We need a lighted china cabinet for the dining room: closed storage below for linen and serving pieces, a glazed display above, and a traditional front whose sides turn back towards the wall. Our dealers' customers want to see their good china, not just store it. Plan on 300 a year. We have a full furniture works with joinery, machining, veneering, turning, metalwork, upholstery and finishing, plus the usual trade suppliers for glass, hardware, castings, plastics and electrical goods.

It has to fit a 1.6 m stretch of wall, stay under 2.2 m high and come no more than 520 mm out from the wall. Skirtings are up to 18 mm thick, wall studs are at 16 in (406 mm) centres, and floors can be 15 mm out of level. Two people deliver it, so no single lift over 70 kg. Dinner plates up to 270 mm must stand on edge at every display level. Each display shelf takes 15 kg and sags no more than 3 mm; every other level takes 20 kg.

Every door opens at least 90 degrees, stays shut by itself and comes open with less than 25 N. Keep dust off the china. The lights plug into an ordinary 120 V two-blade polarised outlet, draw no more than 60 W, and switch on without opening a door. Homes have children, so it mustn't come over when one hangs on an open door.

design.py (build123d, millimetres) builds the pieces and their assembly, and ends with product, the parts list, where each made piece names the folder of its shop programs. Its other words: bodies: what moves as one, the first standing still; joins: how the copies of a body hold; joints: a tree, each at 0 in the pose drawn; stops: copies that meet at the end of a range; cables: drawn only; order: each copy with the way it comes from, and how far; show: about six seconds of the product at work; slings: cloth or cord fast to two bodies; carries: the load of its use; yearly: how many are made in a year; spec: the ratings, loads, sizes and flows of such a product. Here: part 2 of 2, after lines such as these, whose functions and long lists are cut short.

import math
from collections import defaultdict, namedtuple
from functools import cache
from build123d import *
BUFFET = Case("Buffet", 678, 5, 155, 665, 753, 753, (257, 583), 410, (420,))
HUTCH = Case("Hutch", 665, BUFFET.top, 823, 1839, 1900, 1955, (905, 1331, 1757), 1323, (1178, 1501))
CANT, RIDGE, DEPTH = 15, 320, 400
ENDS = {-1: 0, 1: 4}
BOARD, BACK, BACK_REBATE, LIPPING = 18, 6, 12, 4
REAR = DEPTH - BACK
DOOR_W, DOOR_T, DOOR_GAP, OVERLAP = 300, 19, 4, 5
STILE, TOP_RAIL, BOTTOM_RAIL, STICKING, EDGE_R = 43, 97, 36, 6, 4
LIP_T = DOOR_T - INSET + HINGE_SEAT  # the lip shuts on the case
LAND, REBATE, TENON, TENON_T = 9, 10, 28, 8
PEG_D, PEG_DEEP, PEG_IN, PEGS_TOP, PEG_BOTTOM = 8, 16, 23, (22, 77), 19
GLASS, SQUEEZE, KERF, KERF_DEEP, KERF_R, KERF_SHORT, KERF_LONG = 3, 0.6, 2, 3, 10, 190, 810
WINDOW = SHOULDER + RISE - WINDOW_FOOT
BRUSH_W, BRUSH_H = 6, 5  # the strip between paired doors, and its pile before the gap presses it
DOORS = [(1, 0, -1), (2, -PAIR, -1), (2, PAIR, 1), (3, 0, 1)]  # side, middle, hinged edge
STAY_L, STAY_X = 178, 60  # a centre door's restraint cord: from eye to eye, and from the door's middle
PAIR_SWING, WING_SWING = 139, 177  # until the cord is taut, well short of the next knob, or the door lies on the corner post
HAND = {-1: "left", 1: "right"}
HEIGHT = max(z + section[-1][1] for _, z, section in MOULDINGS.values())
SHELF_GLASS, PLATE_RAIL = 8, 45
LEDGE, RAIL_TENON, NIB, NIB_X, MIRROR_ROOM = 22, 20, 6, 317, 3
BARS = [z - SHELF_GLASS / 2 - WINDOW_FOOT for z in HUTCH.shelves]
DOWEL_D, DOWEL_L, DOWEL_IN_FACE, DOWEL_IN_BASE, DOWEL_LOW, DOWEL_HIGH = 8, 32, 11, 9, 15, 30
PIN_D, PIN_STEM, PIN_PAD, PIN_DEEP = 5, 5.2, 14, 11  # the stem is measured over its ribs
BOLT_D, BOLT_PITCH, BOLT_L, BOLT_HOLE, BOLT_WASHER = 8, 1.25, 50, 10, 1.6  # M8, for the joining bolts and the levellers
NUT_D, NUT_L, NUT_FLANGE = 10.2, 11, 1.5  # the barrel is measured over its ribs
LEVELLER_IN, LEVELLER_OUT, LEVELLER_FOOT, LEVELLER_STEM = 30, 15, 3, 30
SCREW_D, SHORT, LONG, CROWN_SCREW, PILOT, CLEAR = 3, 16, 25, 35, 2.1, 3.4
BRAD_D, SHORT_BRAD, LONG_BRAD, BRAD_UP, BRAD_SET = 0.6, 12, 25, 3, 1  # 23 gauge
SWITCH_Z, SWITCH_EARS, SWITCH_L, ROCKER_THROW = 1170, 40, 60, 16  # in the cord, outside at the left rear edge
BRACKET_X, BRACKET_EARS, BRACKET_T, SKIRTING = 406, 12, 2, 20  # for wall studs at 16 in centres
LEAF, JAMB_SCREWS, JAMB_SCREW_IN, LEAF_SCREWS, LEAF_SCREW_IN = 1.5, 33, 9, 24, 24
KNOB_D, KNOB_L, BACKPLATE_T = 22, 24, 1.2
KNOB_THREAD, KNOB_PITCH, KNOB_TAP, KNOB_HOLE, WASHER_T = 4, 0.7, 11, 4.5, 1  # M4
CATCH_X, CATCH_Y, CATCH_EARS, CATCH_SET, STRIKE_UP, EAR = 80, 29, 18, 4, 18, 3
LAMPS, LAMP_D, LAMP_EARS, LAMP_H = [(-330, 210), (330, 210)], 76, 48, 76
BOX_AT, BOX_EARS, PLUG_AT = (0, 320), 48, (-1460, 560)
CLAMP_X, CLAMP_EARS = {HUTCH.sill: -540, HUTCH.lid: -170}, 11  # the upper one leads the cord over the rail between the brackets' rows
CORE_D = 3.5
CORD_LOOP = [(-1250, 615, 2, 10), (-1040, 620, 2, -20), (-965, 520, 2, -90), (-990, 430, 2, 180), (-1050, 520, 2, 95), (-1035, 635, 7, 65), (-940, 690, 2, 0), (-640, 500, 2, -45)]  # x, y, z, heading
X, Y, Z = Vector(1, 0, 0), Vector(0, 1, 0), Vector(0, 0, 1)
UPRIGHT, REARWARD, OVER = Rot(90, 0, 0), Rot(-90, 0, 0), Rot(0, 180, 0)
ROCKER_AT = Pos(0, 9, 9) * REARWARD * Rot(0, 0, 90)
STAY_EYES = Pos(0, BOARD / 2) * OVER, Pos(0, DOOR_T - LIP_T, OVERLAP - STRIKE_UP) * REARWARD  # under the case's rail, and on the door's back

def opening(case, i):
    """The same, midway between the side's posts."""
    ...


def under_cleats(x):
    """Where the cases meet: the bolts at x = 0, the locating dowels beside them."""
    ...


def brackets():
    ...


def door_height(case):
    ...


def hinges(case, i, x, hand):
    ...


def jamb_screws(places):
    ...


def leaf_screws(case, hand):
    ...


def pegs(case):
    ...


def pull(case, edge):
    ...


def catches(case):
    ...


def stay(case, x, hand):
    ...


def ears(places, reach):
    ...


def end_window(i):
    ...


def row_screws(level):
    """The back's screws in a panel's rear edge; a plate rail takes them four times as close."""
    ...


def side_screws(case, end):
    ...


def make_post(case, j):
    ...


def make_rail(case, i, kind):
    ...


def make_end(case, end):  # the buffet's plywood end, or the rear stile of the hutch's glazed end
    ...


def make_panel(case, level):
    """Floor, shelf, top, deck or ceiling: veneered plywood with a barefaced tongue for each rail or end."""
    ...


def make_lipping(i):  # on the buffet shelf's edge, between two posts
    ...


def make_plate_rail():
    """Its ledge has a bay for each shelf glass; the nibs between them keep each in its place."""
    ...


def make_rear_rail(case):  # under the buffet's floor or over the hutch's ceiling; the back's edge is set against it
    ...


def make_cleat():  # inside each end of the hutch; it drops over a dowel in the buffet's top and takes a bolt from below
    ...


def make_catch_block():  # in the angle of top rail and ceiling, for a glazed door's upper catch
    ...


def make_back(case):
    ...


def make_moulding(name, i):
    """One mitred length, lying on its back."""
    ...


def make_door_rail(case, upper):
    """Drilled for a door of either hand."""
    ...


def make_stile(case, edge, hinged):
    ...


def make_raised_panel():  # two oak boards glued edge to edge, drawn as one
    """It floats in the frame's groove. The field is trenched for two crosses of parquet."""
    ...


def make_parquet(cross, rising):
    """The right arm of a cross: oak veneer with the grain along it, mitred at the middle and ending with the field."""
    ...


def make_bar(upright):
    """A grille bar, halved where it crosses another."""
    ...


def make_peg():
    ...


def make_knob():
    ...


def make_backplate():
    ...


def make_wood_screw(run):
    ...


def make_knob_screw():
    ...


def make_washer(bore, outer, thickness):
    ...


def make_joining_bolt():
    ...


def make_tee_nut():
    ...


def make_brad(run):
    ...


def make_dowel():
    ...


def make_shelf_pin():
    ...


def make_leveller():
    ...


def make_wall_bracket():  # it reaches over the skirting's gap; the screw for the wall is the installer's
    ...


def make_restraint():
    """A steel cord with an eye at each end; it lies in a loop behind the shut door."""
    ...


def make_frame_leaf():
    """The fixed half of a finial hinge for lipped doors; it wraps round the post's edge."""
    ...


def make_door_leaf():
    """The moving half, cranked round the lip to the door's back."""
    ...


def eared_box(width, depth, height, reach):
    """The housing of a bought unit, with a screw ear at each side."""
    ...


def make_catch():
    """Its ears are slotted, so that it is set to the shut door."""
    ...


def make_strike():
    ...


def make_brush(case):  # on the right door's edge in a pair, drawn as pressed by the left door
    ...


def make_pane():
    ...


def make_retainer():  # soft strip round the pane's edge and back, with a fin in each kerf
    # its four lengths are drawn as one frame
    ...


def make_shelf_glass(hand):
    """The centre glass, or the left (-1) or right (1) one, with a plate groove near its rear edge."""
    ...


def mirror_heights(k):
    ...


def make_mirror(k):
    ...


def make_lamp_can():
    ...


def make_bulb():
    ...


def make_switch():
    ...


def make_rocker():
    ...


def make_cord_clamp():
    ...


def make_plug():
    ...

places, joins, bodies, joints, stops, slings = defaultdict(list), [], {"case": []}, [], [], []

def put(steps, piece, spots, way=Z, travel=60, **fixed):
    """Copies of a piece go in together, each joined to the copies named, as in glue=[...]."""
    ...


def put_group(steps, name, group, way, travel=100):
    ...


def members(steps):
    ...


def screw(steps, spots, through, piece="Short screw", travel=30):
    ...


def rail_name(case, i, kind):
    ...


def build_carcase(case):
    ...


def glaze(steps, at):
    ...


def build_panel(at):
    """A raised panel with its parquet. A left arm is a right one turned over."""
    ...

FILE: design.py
def build_door(steps, case, n):
    """Glues up, glazes and hangs one door."""
    i, x, hand = DOORS[n]
    level = "Upper" if case is HUTCH else "Lower"
    name, door = f"{level.lower()} door {n + 1}", []
    at = opening(case, i) * Pos(x, -LIP_T, case.sill - OVERLAP) * UPRIGHT
    across, out = Plane(at).x_dir, Plane(at).z_dir
    stile = lambda edge: f"{level} {HAND[edge]} {'hinge' if edge == hand else 'knob'} stile"
    left = put(door, stile(-1), [at])
    rails = put(door, f"{level} door bottom rail", [at], across, glue=left)
    if case is BUFFET:
        put_group(door, f"panel {n + 1}", build_panel(at), Z, 500)
    rails = rails + put(door, f"{level} door top rail", [at], Z, 120, glue=left)
    right = put(door, stile(1), [at], across, glue=rails)
    for spots, wood in ((pegs(case)[:3], left), (pegs(case)[3:], right)):
        put(door, "Peg", [at * p * Pos(0, 0, -PEG_DEEP) for p in spots], out, glue=wood)
    if case is HUTCH:
        window = at * Pos(0, BOTTOM_RAIL)
        bars = put(door, "Cross bar", [window * Pos(0, y, -LAND) for y in BARS], -out, glue=left + right)
        put(door, "Upright bar", [window * Pos(0, WINDOW / 2, -LAND) * Rot(0, 0, 90)], -out, glue=bars + rails)
        glaze(door, window)
    else:  # one brad at the middle of its foot keeps the panel centred, and lets it swell to both sides
        put(door, "Short brad", [at * Pos(0, BOTTOM_RAIL - REBATE / 2, -DOOR_T) * OVER], -out)
    knob = at * pull(case, -hand)
    put(door, "Washer", [knob * Pos(0, 0, -DOOR_T) * OVER], -out)
    put(door, "Knob screw", [knob * Pos(0, 0, -DOOR_T - WASHER_T) * OVER], -out)
    put(door, "Backplate", [knob], out)
    put(door, "Knob", [knob * Pos(0, 0, BACKPLATE_T)], out)
    if x > 0:  # the right door of a pair
        put(door, f"{level} brush strip", [at], -across, glue=left)
    foot, head = (STRIKE_UP, Pos(0, 0, case.sill)), (door_height(case) - STRIKE_UP, Pos(0, 0, case.head) * OVER)
    for y, mount in (head, foot) if case is HUTCH else (foot,):
        strike_at, catch_at = at * Pos(-hand * CATCH_X, y, -DOOR_T) * OVER, catches(case)[n] * mount
        strike = put(door, "Strike", [strike_at], -out)
        screw(door, [strike_at], LEAF)
        catch = put(steps, "Catch", [catch_at], Plane(mount).z_dir)
        screw(steps, ears([catch_at], CATCH_EARS), EAR)

    pins, fixings = hinges(case, i, x, hand), [at * p for p in leaf_screws(case, hand)]
    leaves = put([], "Door leaf", pins)
    put(steps, "Frame leaf", pins, [across * -hand * 5, out * 60]).extend(leaves)
    screw(steps, jamb_screws(pins), LEAF)
    if i == 2:
        on_rail, on_door = (stay(case, x, hand) * eye for eye in STAY_EYES)
        slings.append([*put(steps, "Door restraint", [stay(case, x, hand)], -Z), "case", name])
        screw(steps, [on_rail], LEAF)
        fixings.append(on_door)
    put_group(steps, name, door, out)
    bodies[name] = members(door) + leaves + screw(steps, fixings, LEAF)
    joints.append({"name": name, "type": "hinge", "on": "case", "moves": name, "at": pins[0].position, "axis": Z * hand,
                   "range": [0, PAIR_SWING if i == 2 else WING_SWING], "holds_by": catch + strike})  # by magnet, and only when shut
    stops.append({"joint": name, "at": 0, "between": [rails[-1], f"{rail_name(case, i, 'top')}-{2 if i == 1 else 1}"]})


def build_case(case):
    steps = build_carcase(case)
    if case is HUTCH:
        for i in ENDS.values():
            glaze(steps, end_window(i))
        put(steps, "Plate rail", [Pos(0, REAR, z) for z in case.shelves], Y, 80, glue=[f"Hutch {hand} rear stile-1" for hand in HAND.values()])
    for n in range(len(DOORS)):
        build_door(steps, case, n)
    fit_back(steps, case)
    return steps


def fit_back(steps, case):
    group = []
    back = put(group, f"{case.name} back", [Pos(0, REAR, case.lid) * REARWARD])
    for k, piece in enumerate(("Lower mirror", "Middle mirror", "Upper mirror") if case is HUTCH else ()):
        put(group, piece, [Pos(0, REAR - GLASS, mirror_heights(k)[0])], -Y, glue=back)
    put_group(steps, f"{case.name} back panel", group, Y)
    rows = [(x, z - BOARD / 2) for z in (case.sill, *case.shelves, case.lid) for x in row_screws(z)]
    sides = [(x, z) for end in HAND for x, z in side_screws(case, end) if end > 0 or abs(z - SWITCH_Z) > SWITCH_EARS]  # two more hold the switch too
    screw(steps, [Pos(x, REAR, z) * REARWARD for x, z in rows + sides], BACK, "Long screw")


def lay_shelf(k):
    """The glass goes in by the centre opening: the wings flat and then sideways, the centre one tilted."""
    steps, z = [], HUTCH.shelves[k]
    bearers = lambda *pins: [f"Plate rail-{k + 1}", *(f"Hutch shelf pin-{n}" for n in pins)]
    for hand, pins in ((-1, (1 + k, 3 + 2 * k)), (1, (10 + 2 * k, 15 + k))):
        put(steps, f"{HAND[hand].title()} wing shelf glass", [Pos(0, 0, z)], [Z * 20, X * -hand * 480, -Y * 450], rests=bearers(*pins))
    put(steps, "Centre shelf glass", [Pos(0, 0, z)], [Z * 10, -X * 30, -Y * 450], rests=bearers(4 + 2 * k, 9 + 2 * k))
    steps[-1]["turn"] = {"at": [NIB_X, 0, z], "axis": Y, "angle": 25}
    return steps


def through_doors(level, steps):
    """Steps that are done with the centre doors open."""
    return [step | {"aside": {copy: (X * hand - Y) * DOOR_W for hand, n in zip(HAND, (2, 3)) for copy in bodies[f"{level} door {n}"]}} for step in steps]


order, hutch = build_case(BUFFET), build_case(HUTCH)

# Lighting: from the fused plug through the cord switch, which breaks the live core, to the junction box and two lamps in parallel
lamps, box_at = [Pos(*p, HUTCH.lid) for p in LAMPS], Pos(*BOX_AT, HUTCH.lid)
switch_at, plug_at = Pos(side_screws(HUTCH, -1)[0][0], DEPTH, SWITCH_Z) * REARWARD * Rot(0, 0, 90), Pos(*PLUG_AT)
clamps = [Pos(x, DEPTH, z - BOARD / 2) * REARWARD for z, x in CLAMP_X.items()]
cans = []
put(cans, "Lamp can", lamps)
put(cans, "Bulb", lamps, -Z, 100)
put_group(hutch, "lamps", cans, Z)
put(hutch, "Junction box", [box_at])
screw(hutch, ears(lamps, LAMP_EARS) + ears([box_at], BOX_EARS), EAR)
bodies["rocker"] = put([], "Rocker", [switch_at * ROCKER_AT])
put(hutch, "Switch", [switch_at], Y).extend(bodies["rocker"])
joints.append({"name": "switch", "type": "hinge", "on": "case", "moves": "rocker", "at": places["Rocker"][0].position, "axis": Plane(places["Rocker"][0]).x_dir,
               "range": [0, ROCKER_THROW], "holds_by": ["Switch-1", "Rocker-1"]})
put(hutch, "Cord clamp", clamps, Y)
screw(hutch, ears([switch_at], SWITCH_EARS) + ears(clamps, CLAMP_EARS), EAR, "Long screw")

# On site: the hutch drops over two dowels and is bolted down from inside the buffet; its brackets are set to the studs, and its shelves are laid in
put_group(order, "hutch", hutch, Z)
bolting = []
for hand, spot in zip(HAND, under_cleats(0)):
    under, way = spot * Pos(0, 0, BUFFET.lid - BOARD) * OVER, [-Z * 200, X * -hand * 500, -Y * 300]
    put(bolting, "Joining washer", [under], way)
    put(bolting, "Joining bolt", [under * Pos(0, 0, BOLT_WASHER)], way)
order += through_doors("lower", bolting)
put(order, "Wall bracket", brackets())
screw(order, ears(brackets(), BRACKET_EARS), BRACKET_T)
order += through_doors("upper", lay_shelf(0) + lay_shelf(1))
put(order, "Plug", [plug_at])


def cord(*points):
    """The two cores of a flat, dark green 18 AWG lamp cord, through (place, direction); the lighting is double insulated and has no earth."""
    beside = lambda way: (X * way.Z + way.cross(Z)) * CORE_D / 2
    return [{"d": CORE_D, "finish": "#151c13 plastic", "through": [["case", p.position + beside(way) * core, way] for p, way in points]} for core in (-1, 1)]


low_clamp, high_clamp = ([(clamp * Pos(0, y, CORE_D / 2), Z) for y in (12, -12)] for clamp in clamps)
switch_in, switch_out = ((switch_at * Pos(s * SWITCH_L / 2, 0, 11), Z) for s in (1, -1))
cables = [
    *cord((plug_at * Pos(18, 0, 7), X), *((Pos(*p), X.rotate(Axis.Z, heading)) for *p, heading in CORD_LOOP), (clamps[0] * Pos(0, 600, 9), Z), *low_clamp, switch_in),
    *cord(switch_out, *high_clamp, (Pos(CLAMP_X[HUTCH.lid] + 30, DEPTH + 4, HUTCH.top + 5), (X + Z * 2).normalized()),
          (Pos(CLAMP_X[HUTCH.lid] + 70, REAR - 20, HUTCH.top + 20), -Y), (box_at * Pos(-40, 10, 12), X)),
    *(core for s, lamp in zip(HAND, lamps) for core in cord((box_at * Pos(s * 40, -15, 12), X * s), (lamp * Pos(-s * 16, 0, LAMP_H - 8), X * s))),
]


def swing(angle, *numbers):
    return {f"{level} door {n}": angle for level in ("upper", "lower") for n in numbers}


def copies(name, piece):
    return [place * piece for place in places[name]]


if __name__ == "__main__":
    assembly = Compound(children=[
        *copies("Buffet left corner post", make_post(BUFFET, 1)),  # Buffet left corner post
        *copies("Buffet left facet post", make_post(BUFFET, 2)),  # Buffet left facet post
        *copies("Buffet right facet post", make_post(BUFFET, 3)),  # Buffet right facet post
        *copies("Buffet right corner post", make_post(BUFFET, 4)),  # Buffet right corner post
        *copies("Buffet left end", make_end(BUFFET, -1)),  # Buffet left end
        *copies("Buffet right end", make_end(BUFFET, 1)),  # Buffet right end
        *copies("Buffet front top rail", make_rail(BUFFET, 2, "top")),  # Buffet front top rail
        *copies("Buffet wing top rail", make_rail(BUFFET, 1, "top")),  # Buffet wing top rail
        *copies("Hutch left corner post", make_post(HUTCH, 1)),  # Hutch left corner post
        *copies("Hutch left facet post", make_post(HUTCH, 2)),  # Hutch left facet post
        *copies("Hutch right facet post", make_post(HUTCH, 3)),  # Hutch right facet post
        *copies("Hutch right corner post", make_post(HUTCH, 4)),  # Hutch right corner post
        *copies("Hutch left rear stile", make_end(HUTCH, -1)),  # Hutch left rear stile
        *copies("Hutch right rear stile", make_end(HUTCH, 1)),  # Hutch right rear stile
        *copies("Hutch front top rail", make_rail(HUTCH, 2, "top")),  # Hutch front top rail
        *copies("Hutch wing top rail", make_rail(HUTCH, 1, "top")),  # Hutch wing top rail
        *copies("Hutch end top rail", make_rail(HUTCH, 0, "top")),  # Hutch end top rail
        *copies("End bottom rail", make_rail(HUTCH, 0, "bottom")),  # End bottom rail
        *copies("Wing bottom rail", make_rail(HUTCH, 1, "bottom")),  # Wing bottom rail
        *copies("Front bottom rail", make_rail(HUTCH, 2, "bottom")),  # Front bottom rail
        *copies("End arch rail", make_rail(HUTCH, 0, "arch")),  # End arch rail
        *copies("Rear rail", make_rear_rail(BUFFET)),  # Rear rail
        *copies("Anchor rail", make_rear_rail(HUTCH)),  # Anchor rail
        *copies("Cleat", make_cleat()),  # Cleat
        *copies("Catch block", make_catch_block()),  # Catch block
        *copies("Plate rail", make_plate_rail()),  # Plate rail
        *copies("Floor", make_panel(BUFFET, BUFFET.sill)),  # Floor
        *copies("Buffet shelf", make_panel(BUFFET, BUFFET.shelves[0])),  # Buffet shelf
        *copies("Front lipping", make_lipping(2)),  # Front lipping
        *copies("Wing lipping", make_lipping(1)),  # Wing lipping
        *copies("Top", make_panel(BUFFET, BUFFET.lid)),  # Top
        *copies("Deck", make_panel(HUTCH, HUTCH.sill)),  # Deck
        *copies("Ceiling", make_panel(HUTCH, HUTCH.lid)),  # Ceiling
        *copies("Buffet back", make_back(BUFFET)),  # Buffet back
        *copies("Hutch back", make_back(HUTCH)),  # Hutch back
        *copies("Plinth left end", make_moulding("Plinth", 0)),  # Plinth left end
        *copies("Plinth left wing", make_moulding("Plinth", 1)),  # Plinth left wing

        *copies("Plinth front", make_moulding("Plinth", 2)),  # Plinth front
        *copies("Plinth right wing", make_moulding("Plinth", 3)),  # Plinth right wing
        *copies("Plinth right end", make_moulding("Plinth", 4)),  # Plinth right end
        *copies("Top edge left end", make_moulding("Top edge", 0)),  # Top edge left end
        *copies("Top edge left wing", make_moulding("Top edge", 1)),  # Top edge left wing
        *copies("Top edge front", make_moulding("Top edge", 2)),  # Top edge front
        *copies("Top edge right wing", make_moulding("Top edge", 3)),  # Top edge right wing
        *copies("Top edge right end", make_moulding("Top edge", 4)),  # Top edge right end
        *copies("Band left end", make_moulding("Band", 0)),  # Band left end
        *copies("Band left wing", make_moulding("Band", 1)),  # Band left wing
        *copies("Band front", make_moulding("Band", 2)),  # Band front
        *copies("Band right wing", make_moulding("Band", 3)),  # Band right wing
        *copies("Band right end", make_moulding("Band", 4)),  # Band right end
        *copies("Base moulding left end", make_moulding("Base moulding", 0)),  # Base moulding left end
        *copies("Base moulding left wing", make_moulding("Base moulding", 1)),  # Base moulding left wing
        *copies("Base moulding front", make_moulding("Base moulding", 2)),  # Base moulding front
        *copies("Base moulding right wing", make_moulding("Base moulding", 3)),  # Base moulding right wing
        *copies("Base moulding right end", make_moulding("Base moulding", 4)),  # Base moulding right end
        *copies("Frieze left end", make_moulding("Frieze", 0)),  # Frieze left end
        *copies("Frieze left wing", make_moulding("Frieze", 1)),  # Frieze left wing
        *copies("Frieze front", make_moulding("Frieze", 2)),  # Frieze front
        *copies("Frieze right wing", make_moulding("Frieze", 3)),  # Frieze right wing
        *copies("Frieze right end", make_moulding("Frieze", 4)),  # Frieze right end
        *copies("Crown left end", make_moulding("Crown", 0)),  # Crown left end
        *copies("Crown left wing", make_moulding("Crown", 1)),  # Crown left wing
        *copies("Crown front", make_moulding("Crown", 2)),  # Crown front
        *copies("Crown right wing", make_moulding("Crown", 3)),  # Crown right wing
        *copies("Crown right end", make_moulding("Crown", 4)),  # Crown right end
        *copies("Lower left hinge stile", make_stile(BUFFET, -1, hinged=True)),  # Lower left hinge stile
        *copies("Lower left knob stile", make_stile(BUFFET, -1, hinged=False)),  # Lower left knob stile
        *copies("Lower right hinge stile", make_stile(BUFFET, 1, hinged=True)),  # Lower right hinge stile
        *copies("Lower right knob stile", make_stile(BUFFET, 1, hinged=False)),  # Lower right knob stile
        *copies("Lower door bottom rail", make_door_rail(BUFFET, upper=False)),  # Lower door bottom rail
        *copies("Lower door top rail", make_door_rail(BUFFET, upper=True)),  # Lower door top rail
        *copies("Upper left hinge stile", make_stile(HUTCH, -1, hinged=True)),  # Upper left hinge stile
        *copies("Upper left knob stile", make_stile(HUTCH, -1, hinged=False)),  # Upper left knob stile
        *copies("Upper right hinge stile", make_stile(HUTCH, 1, hinged=True)),  # Upper right hinge stile
        *copies("Upper right knob stile", make_stile(HUTCH, 1, hinged=False)),  # Upper right knob stile
        *copies("Upper door bottom rail", make_door_rail(HUTCH, upper=False)),  # Upper door bottom rail
        *copies("Upper door top rail", make_door_rail(HUTCH, upper=True)),  # Upper door top rail
        *copies("Raised panel", make_raised_panel()),  # Raised panel
        *copies("Parquet foot band", make_parquet(0, rising=-1)),  # Parquet foot band
        *copies("Parquet side band", make_parquet(0, rising=1)),  # Parquet side band

        *copies("Parquet head band", make_parquet(1, rising=1)),  # Parquet head band
        *copies("Upright bar", make_bar(upright=True)),  # Upright bar
        *copies("Cross bar", make_bar(upright=False)),  # Cross bar
        *copies("Peg", make_peg()),  # Peg
        *copies("Knob", make_knob()),  # Knob
        *copies("Backplate", make_backplate()),  # Backplate
        *copies("Dowel", make_dowel()),  # Dowel
        *copies("Short screw", make_wood_screw(SHORT)),  # Short screw
        *copies("Long screw", make_wood_screw(LONG)),  # Long screw
        *copies("Crown screw", make_wood_screw(CROWN_SCREW)),  # Crown screw
        *copies("Joining bolt", make_joining_bolt()),  # Joining bolt
        *copies("Joining washer", make_washer(8.4, 16, BOLT_WASHER)),  # Joining washer
        *copies("Tee nut", make_tee_nut()),  # Tee nut
        *copies("Short brad", make_brad(SHORT_BRAD)),  # Short brad
        *copies("Long brad", make_brad(LONG_BRAD)),  # Long brad
        *copies("Knob screw", make_knob_screw()),  # Knob screw
        *copies("Washer", make_washer(4.3, 12, WASHER_T)),  # Washer
        *copies("Leveller", make_leveller()),  # Leveller
        *copies("Wall bracket", make_wall_bracket()),  # Wall bracket
        *copies("Buffet shelf pin", make_shelf_pin()),  # Buffet shelf pin
        *copies("Hutch shelf pin", make_shelf_pin()),  # Hutch shelf pin
        *copies("Frame leaf", make_frame_leaf()),  # Frame leaf
        *copies("Door leaf", make_door_leaf()),  # Door leaf
        *copies("Door restraint", make_restraint()),  # Door restraint
        *copies("Catch", make_catch()),  # Catch
        *copies("Strike", make_strike()),  # Strike
        *copies("Lower brush strip", make_brush(BUFFET)),  # Lower brush strip
        *copies("Upper brush strip", make_brush(HUTCH)),  # Upper brush strip
        *copies("Pane", make_pane()),  # Pane
        *copies("Retainer", make_retainer()),  # Retainer
        *copies("Centre shelf glass", make_shelf_glass(0)),  # Centre shelf glass
        *copies("Left wing shelf glass", make_shelf_glass(-1)),  # Left wing shelf glass
        *copies("Right wing shelf glass", make_shelf_glass(1)),  # Right wing shelf glass
        *copies("Lower mirror", make_mirror(0)),  # Lower mirror
        *copies("Middle mirror", make_mirror(1)),  # Middle mirror
        *copies("Upper mirror", make_mirror(2)),  # Upper mirror
        *copies("Lamp can", make_lamp_can()),  # Lamp can
        *copies("Bulb", make_bulb()),  # Bulb
        *copies("Junction box", eared_box(80, 50, 26, BOX_EARS)),  # Junction box
        *copies("Switch", make_switch()),  # Switch
        *copies("Rocker", make_rocker()),  # Rocker
        *copies("Cord clamp", make_cord_clamp()),  # Cord clamp
        *copies("Plug", make_plug()),  # Plug
    ])

STAIN, ANTIQUE = "#82490e oak", "#8a7434 brass"
HINGE = {"bought": "semi-concealed finial hinge 50 mm, 3/8 in inset, for lipped doors", "material": "steel DC01", "finish": ANTIQUE}
SWITCH = {"bought": "in-line rocker switch 120 V 3 A with cord grips and screw ears", "material": "PC V0", "finish": "dark brown plastic"}
SHELF_PIN = {"bought": f"padded shelf pin with ribbed {PIN_D} mm stem", "material": "mild steel S235", "finish": "brass"}
E17 = {"d": 17, "pitch": 2.82, "from": [0, 0, 43], "to": [0, 0, 60]}
M8 = {"d": BOLT_D, "pitch": BOLT_PITCH, "from": [0, 0, 0]}
GLASSES = ("Centre", "Left wing", "Right wing")
BOUGHT = {
    "Short screw": {"bought": f"WOOD {SCREW_D}x{SHORT}"},
    "Long screw": {"bought": f"WOOD {SCREW_D}x{LONG}"},
    "Crown screw": {"bought": f"WOOD {SCREW_D}x{CROWN_SCREW}"},
    "Joining bolt": {"bought": f"ISO4762 M{BOLT_D}x{BOLT_L}"},
    "Joining washer": {"bought": f"ISO7089 M{BOLT_D}"},
    "Tee nut": {"bought": f"drive-in tee nut for wood M{BOLT_D} x {NUT_L} with ribbed barrel", "material": "mild steel S235", "finish": "zinc steel",
                "threads": [{"male": False, **M8, "to": [0, 0, -NUT_L]}]},
    **{f"{name} brad": {"bought": f"headless brad nail {BRAD_D} x {run}", "material": "stainless steel 304", "finish": "stainless steel"} for name, run in (("Short", SHORT_BRAD), ("Long", LONG_BRAD))},
    "Knob screw": {"bought": "ISO7045 M4x30"},
    "Washer": {"bought": "large washer 4.3 x 12 x 1 to ISO 7093", "material": "mild steel S235", "finish": "zinc steel"},
    "Dowel": {"bought": f"fluted wooden dowel {DOWEL_D} x {DOWEL_L}", "material": "beech", "finish": "beech"},
    "Leveller": {"bought": f"levelling foot M{BOLT_D} x {LEVELLER_STEM} with hexagon base", "material": "mild steel S235", "finish": "blackened steel",
                 "threads": [{"male": True, **M8, "to": [0, 0, -LEVELLER_STEM]}]},
    "Wall bracket": {"bought": "steel anti-tip wall bracket for furniture, with slotted wall hole", "material": "steel DC01", "finish": "zinc steel"},
    "Door restraint": {"bought": f"cabinet door restraint {STAY_L} mm with two swivel eyes", "material": "nylon-coated steel cord", "finish": "zinc steel", "flexible": True},
    "Buffet shelf pin": SHELF_PIN, "Hutch shelf pin": SHELF_PIN, "Frame leaf": HINGE, "Door leaf": HINGE, "Switch": SWITCH, "Rocker": SWITCH,
    "Catch": {"bought": "magnetic catch 13 N with slotted ears", "material": "ABS", "finish": "dark brown plastic"},
    "Strike": {"bought": "steel strike plate for magnetic catch", "material": "steel DC01", "finish": "zinc steel"},
    **{f"{level} brush strip": {"bought": f"self-adhesive soft brush strip {BRUSH_W} mm wide with {BRUSH_H} mm pile", "material": "PA6", "finish": "dark brown plastic"} for level in ("Lower", "Upper")},
    "Pane": {"bought": f"toughened glass pane {GLASS} mm", "material": "glass", "finish": "clear"},
    "Retainer": {"bought": "rubber glass retainer strip", "material": "rubber EPDM", "finish": "#5a3410 plastic"},
    **{f"{name} shelf glass": {"bought": f"toughened glass {SHELF_GLASS} mm, edges and plate groove ground, {name.lower()} shelf", "material": "glass", "finish": "clear"} for name in GLASSES},
    **{f"{name} mirror": {"bought": f"silvered glass {GLASS} mm, safety-backed, {name.lower()} mirror", "material": "glass", "finish": "chrome"} for name in ("Lower", "Middle", "Upper")},
    "Lamp can": {"bought": "closed cabinet can with E17 lamp holder and cord grip, 120 V, marked for LED bulbs of 6 W max, double insulated", "material": "bakelite", "finish": "black plastic", "threads": [{"male": False, **E17}]},
    "Bulb": {"bought": "LED reflector bulb R14 E17 120 V 5 W, rated for closed fittings", "material": "glass", "finish": "white plastic", "grams": 35, "threads": [{"male": True, **E17}]},
    "Junction box": {"bought": "junction box 120 V with terminals and cord grips", "material": "PC V0", "finish": "black plastic", "grams": 60},
    "Cord clamp": {"bought": "screw-on strain relief clamp for flat lamp cord", "material": "PA6", "finish": "black plastic"},
    "Plug": {"bought": "polarised mains plug NEMA 1-15P 120 V with 3 A fuse", "material": "PVC", "finish": "black plastic"},
}
# Plywood comes oak-veneered
# Cases and doors are glued up bare, then stained and varnished; the finish is listed with each piece
STOCK = {
    **dict.fromkeys(("Floor", "Buffet shelf", "Top", "Ceiling", "Buffet left end", "Buffet right end", "Buffet back", "Hutch back", "Hutch end top rail"), {"material": "plywood"}),
    "Deck": {"material": "plywood", "finish": "oak"},
    **{f"Parquet {name} band": {"finish": "#925512 oak"} for name in ("foot", "side", "head")},
    "Peg": {"material": "walnut", "finish": "#2e1a0c walnut"},
    "Knob": {"material": "brass C360", "finish": "brass"},
    "Backplate": {"material": "brass C260", "finish": ANTIQUE},
}

product = {
    "name": "Canted china cabinet with lighted hutch",
    "yearly": 300,
    "pieces": {name: BOUGHT.get(name) or {"folder": name.lower().replace(" ", "_"), "material": "oak", "finish": STAIN, **STOCK.get(name, {})} for name in places},
    "bodies": bodies,
    "joins": joins,
    "joints": joints,
    "stops": stops,
    "slings": slings,
    "cables": cables,
    "order": order,
    "show": [
        {"move": {"switch": ROCKER_THROW}, "seconds": 0.4},
        {"light": True, "seconds": 1},
        {"move": swing(105, 2, 3), "seconds": 1.5},
        {"move": swing(95, 1, 4), "seconds": 1.4},
        {"move": swing(0, 1, 2, 3, 4), "seconds": 1.7},
    ],
    "carries": [
        *({"on": [f"{name} shelf glass-{k}" for name in GLASSES], "newtons": 150} for k in (1, 2)),
        *({"on": [f"{piece}-1"], "newtons": 200} for piece in ("Deck", "Buffet shelf", "Floor")),
    ],
    "spec": {"volts": 120, "watts": 10, "size": [None, None, HEIGHT]},
}
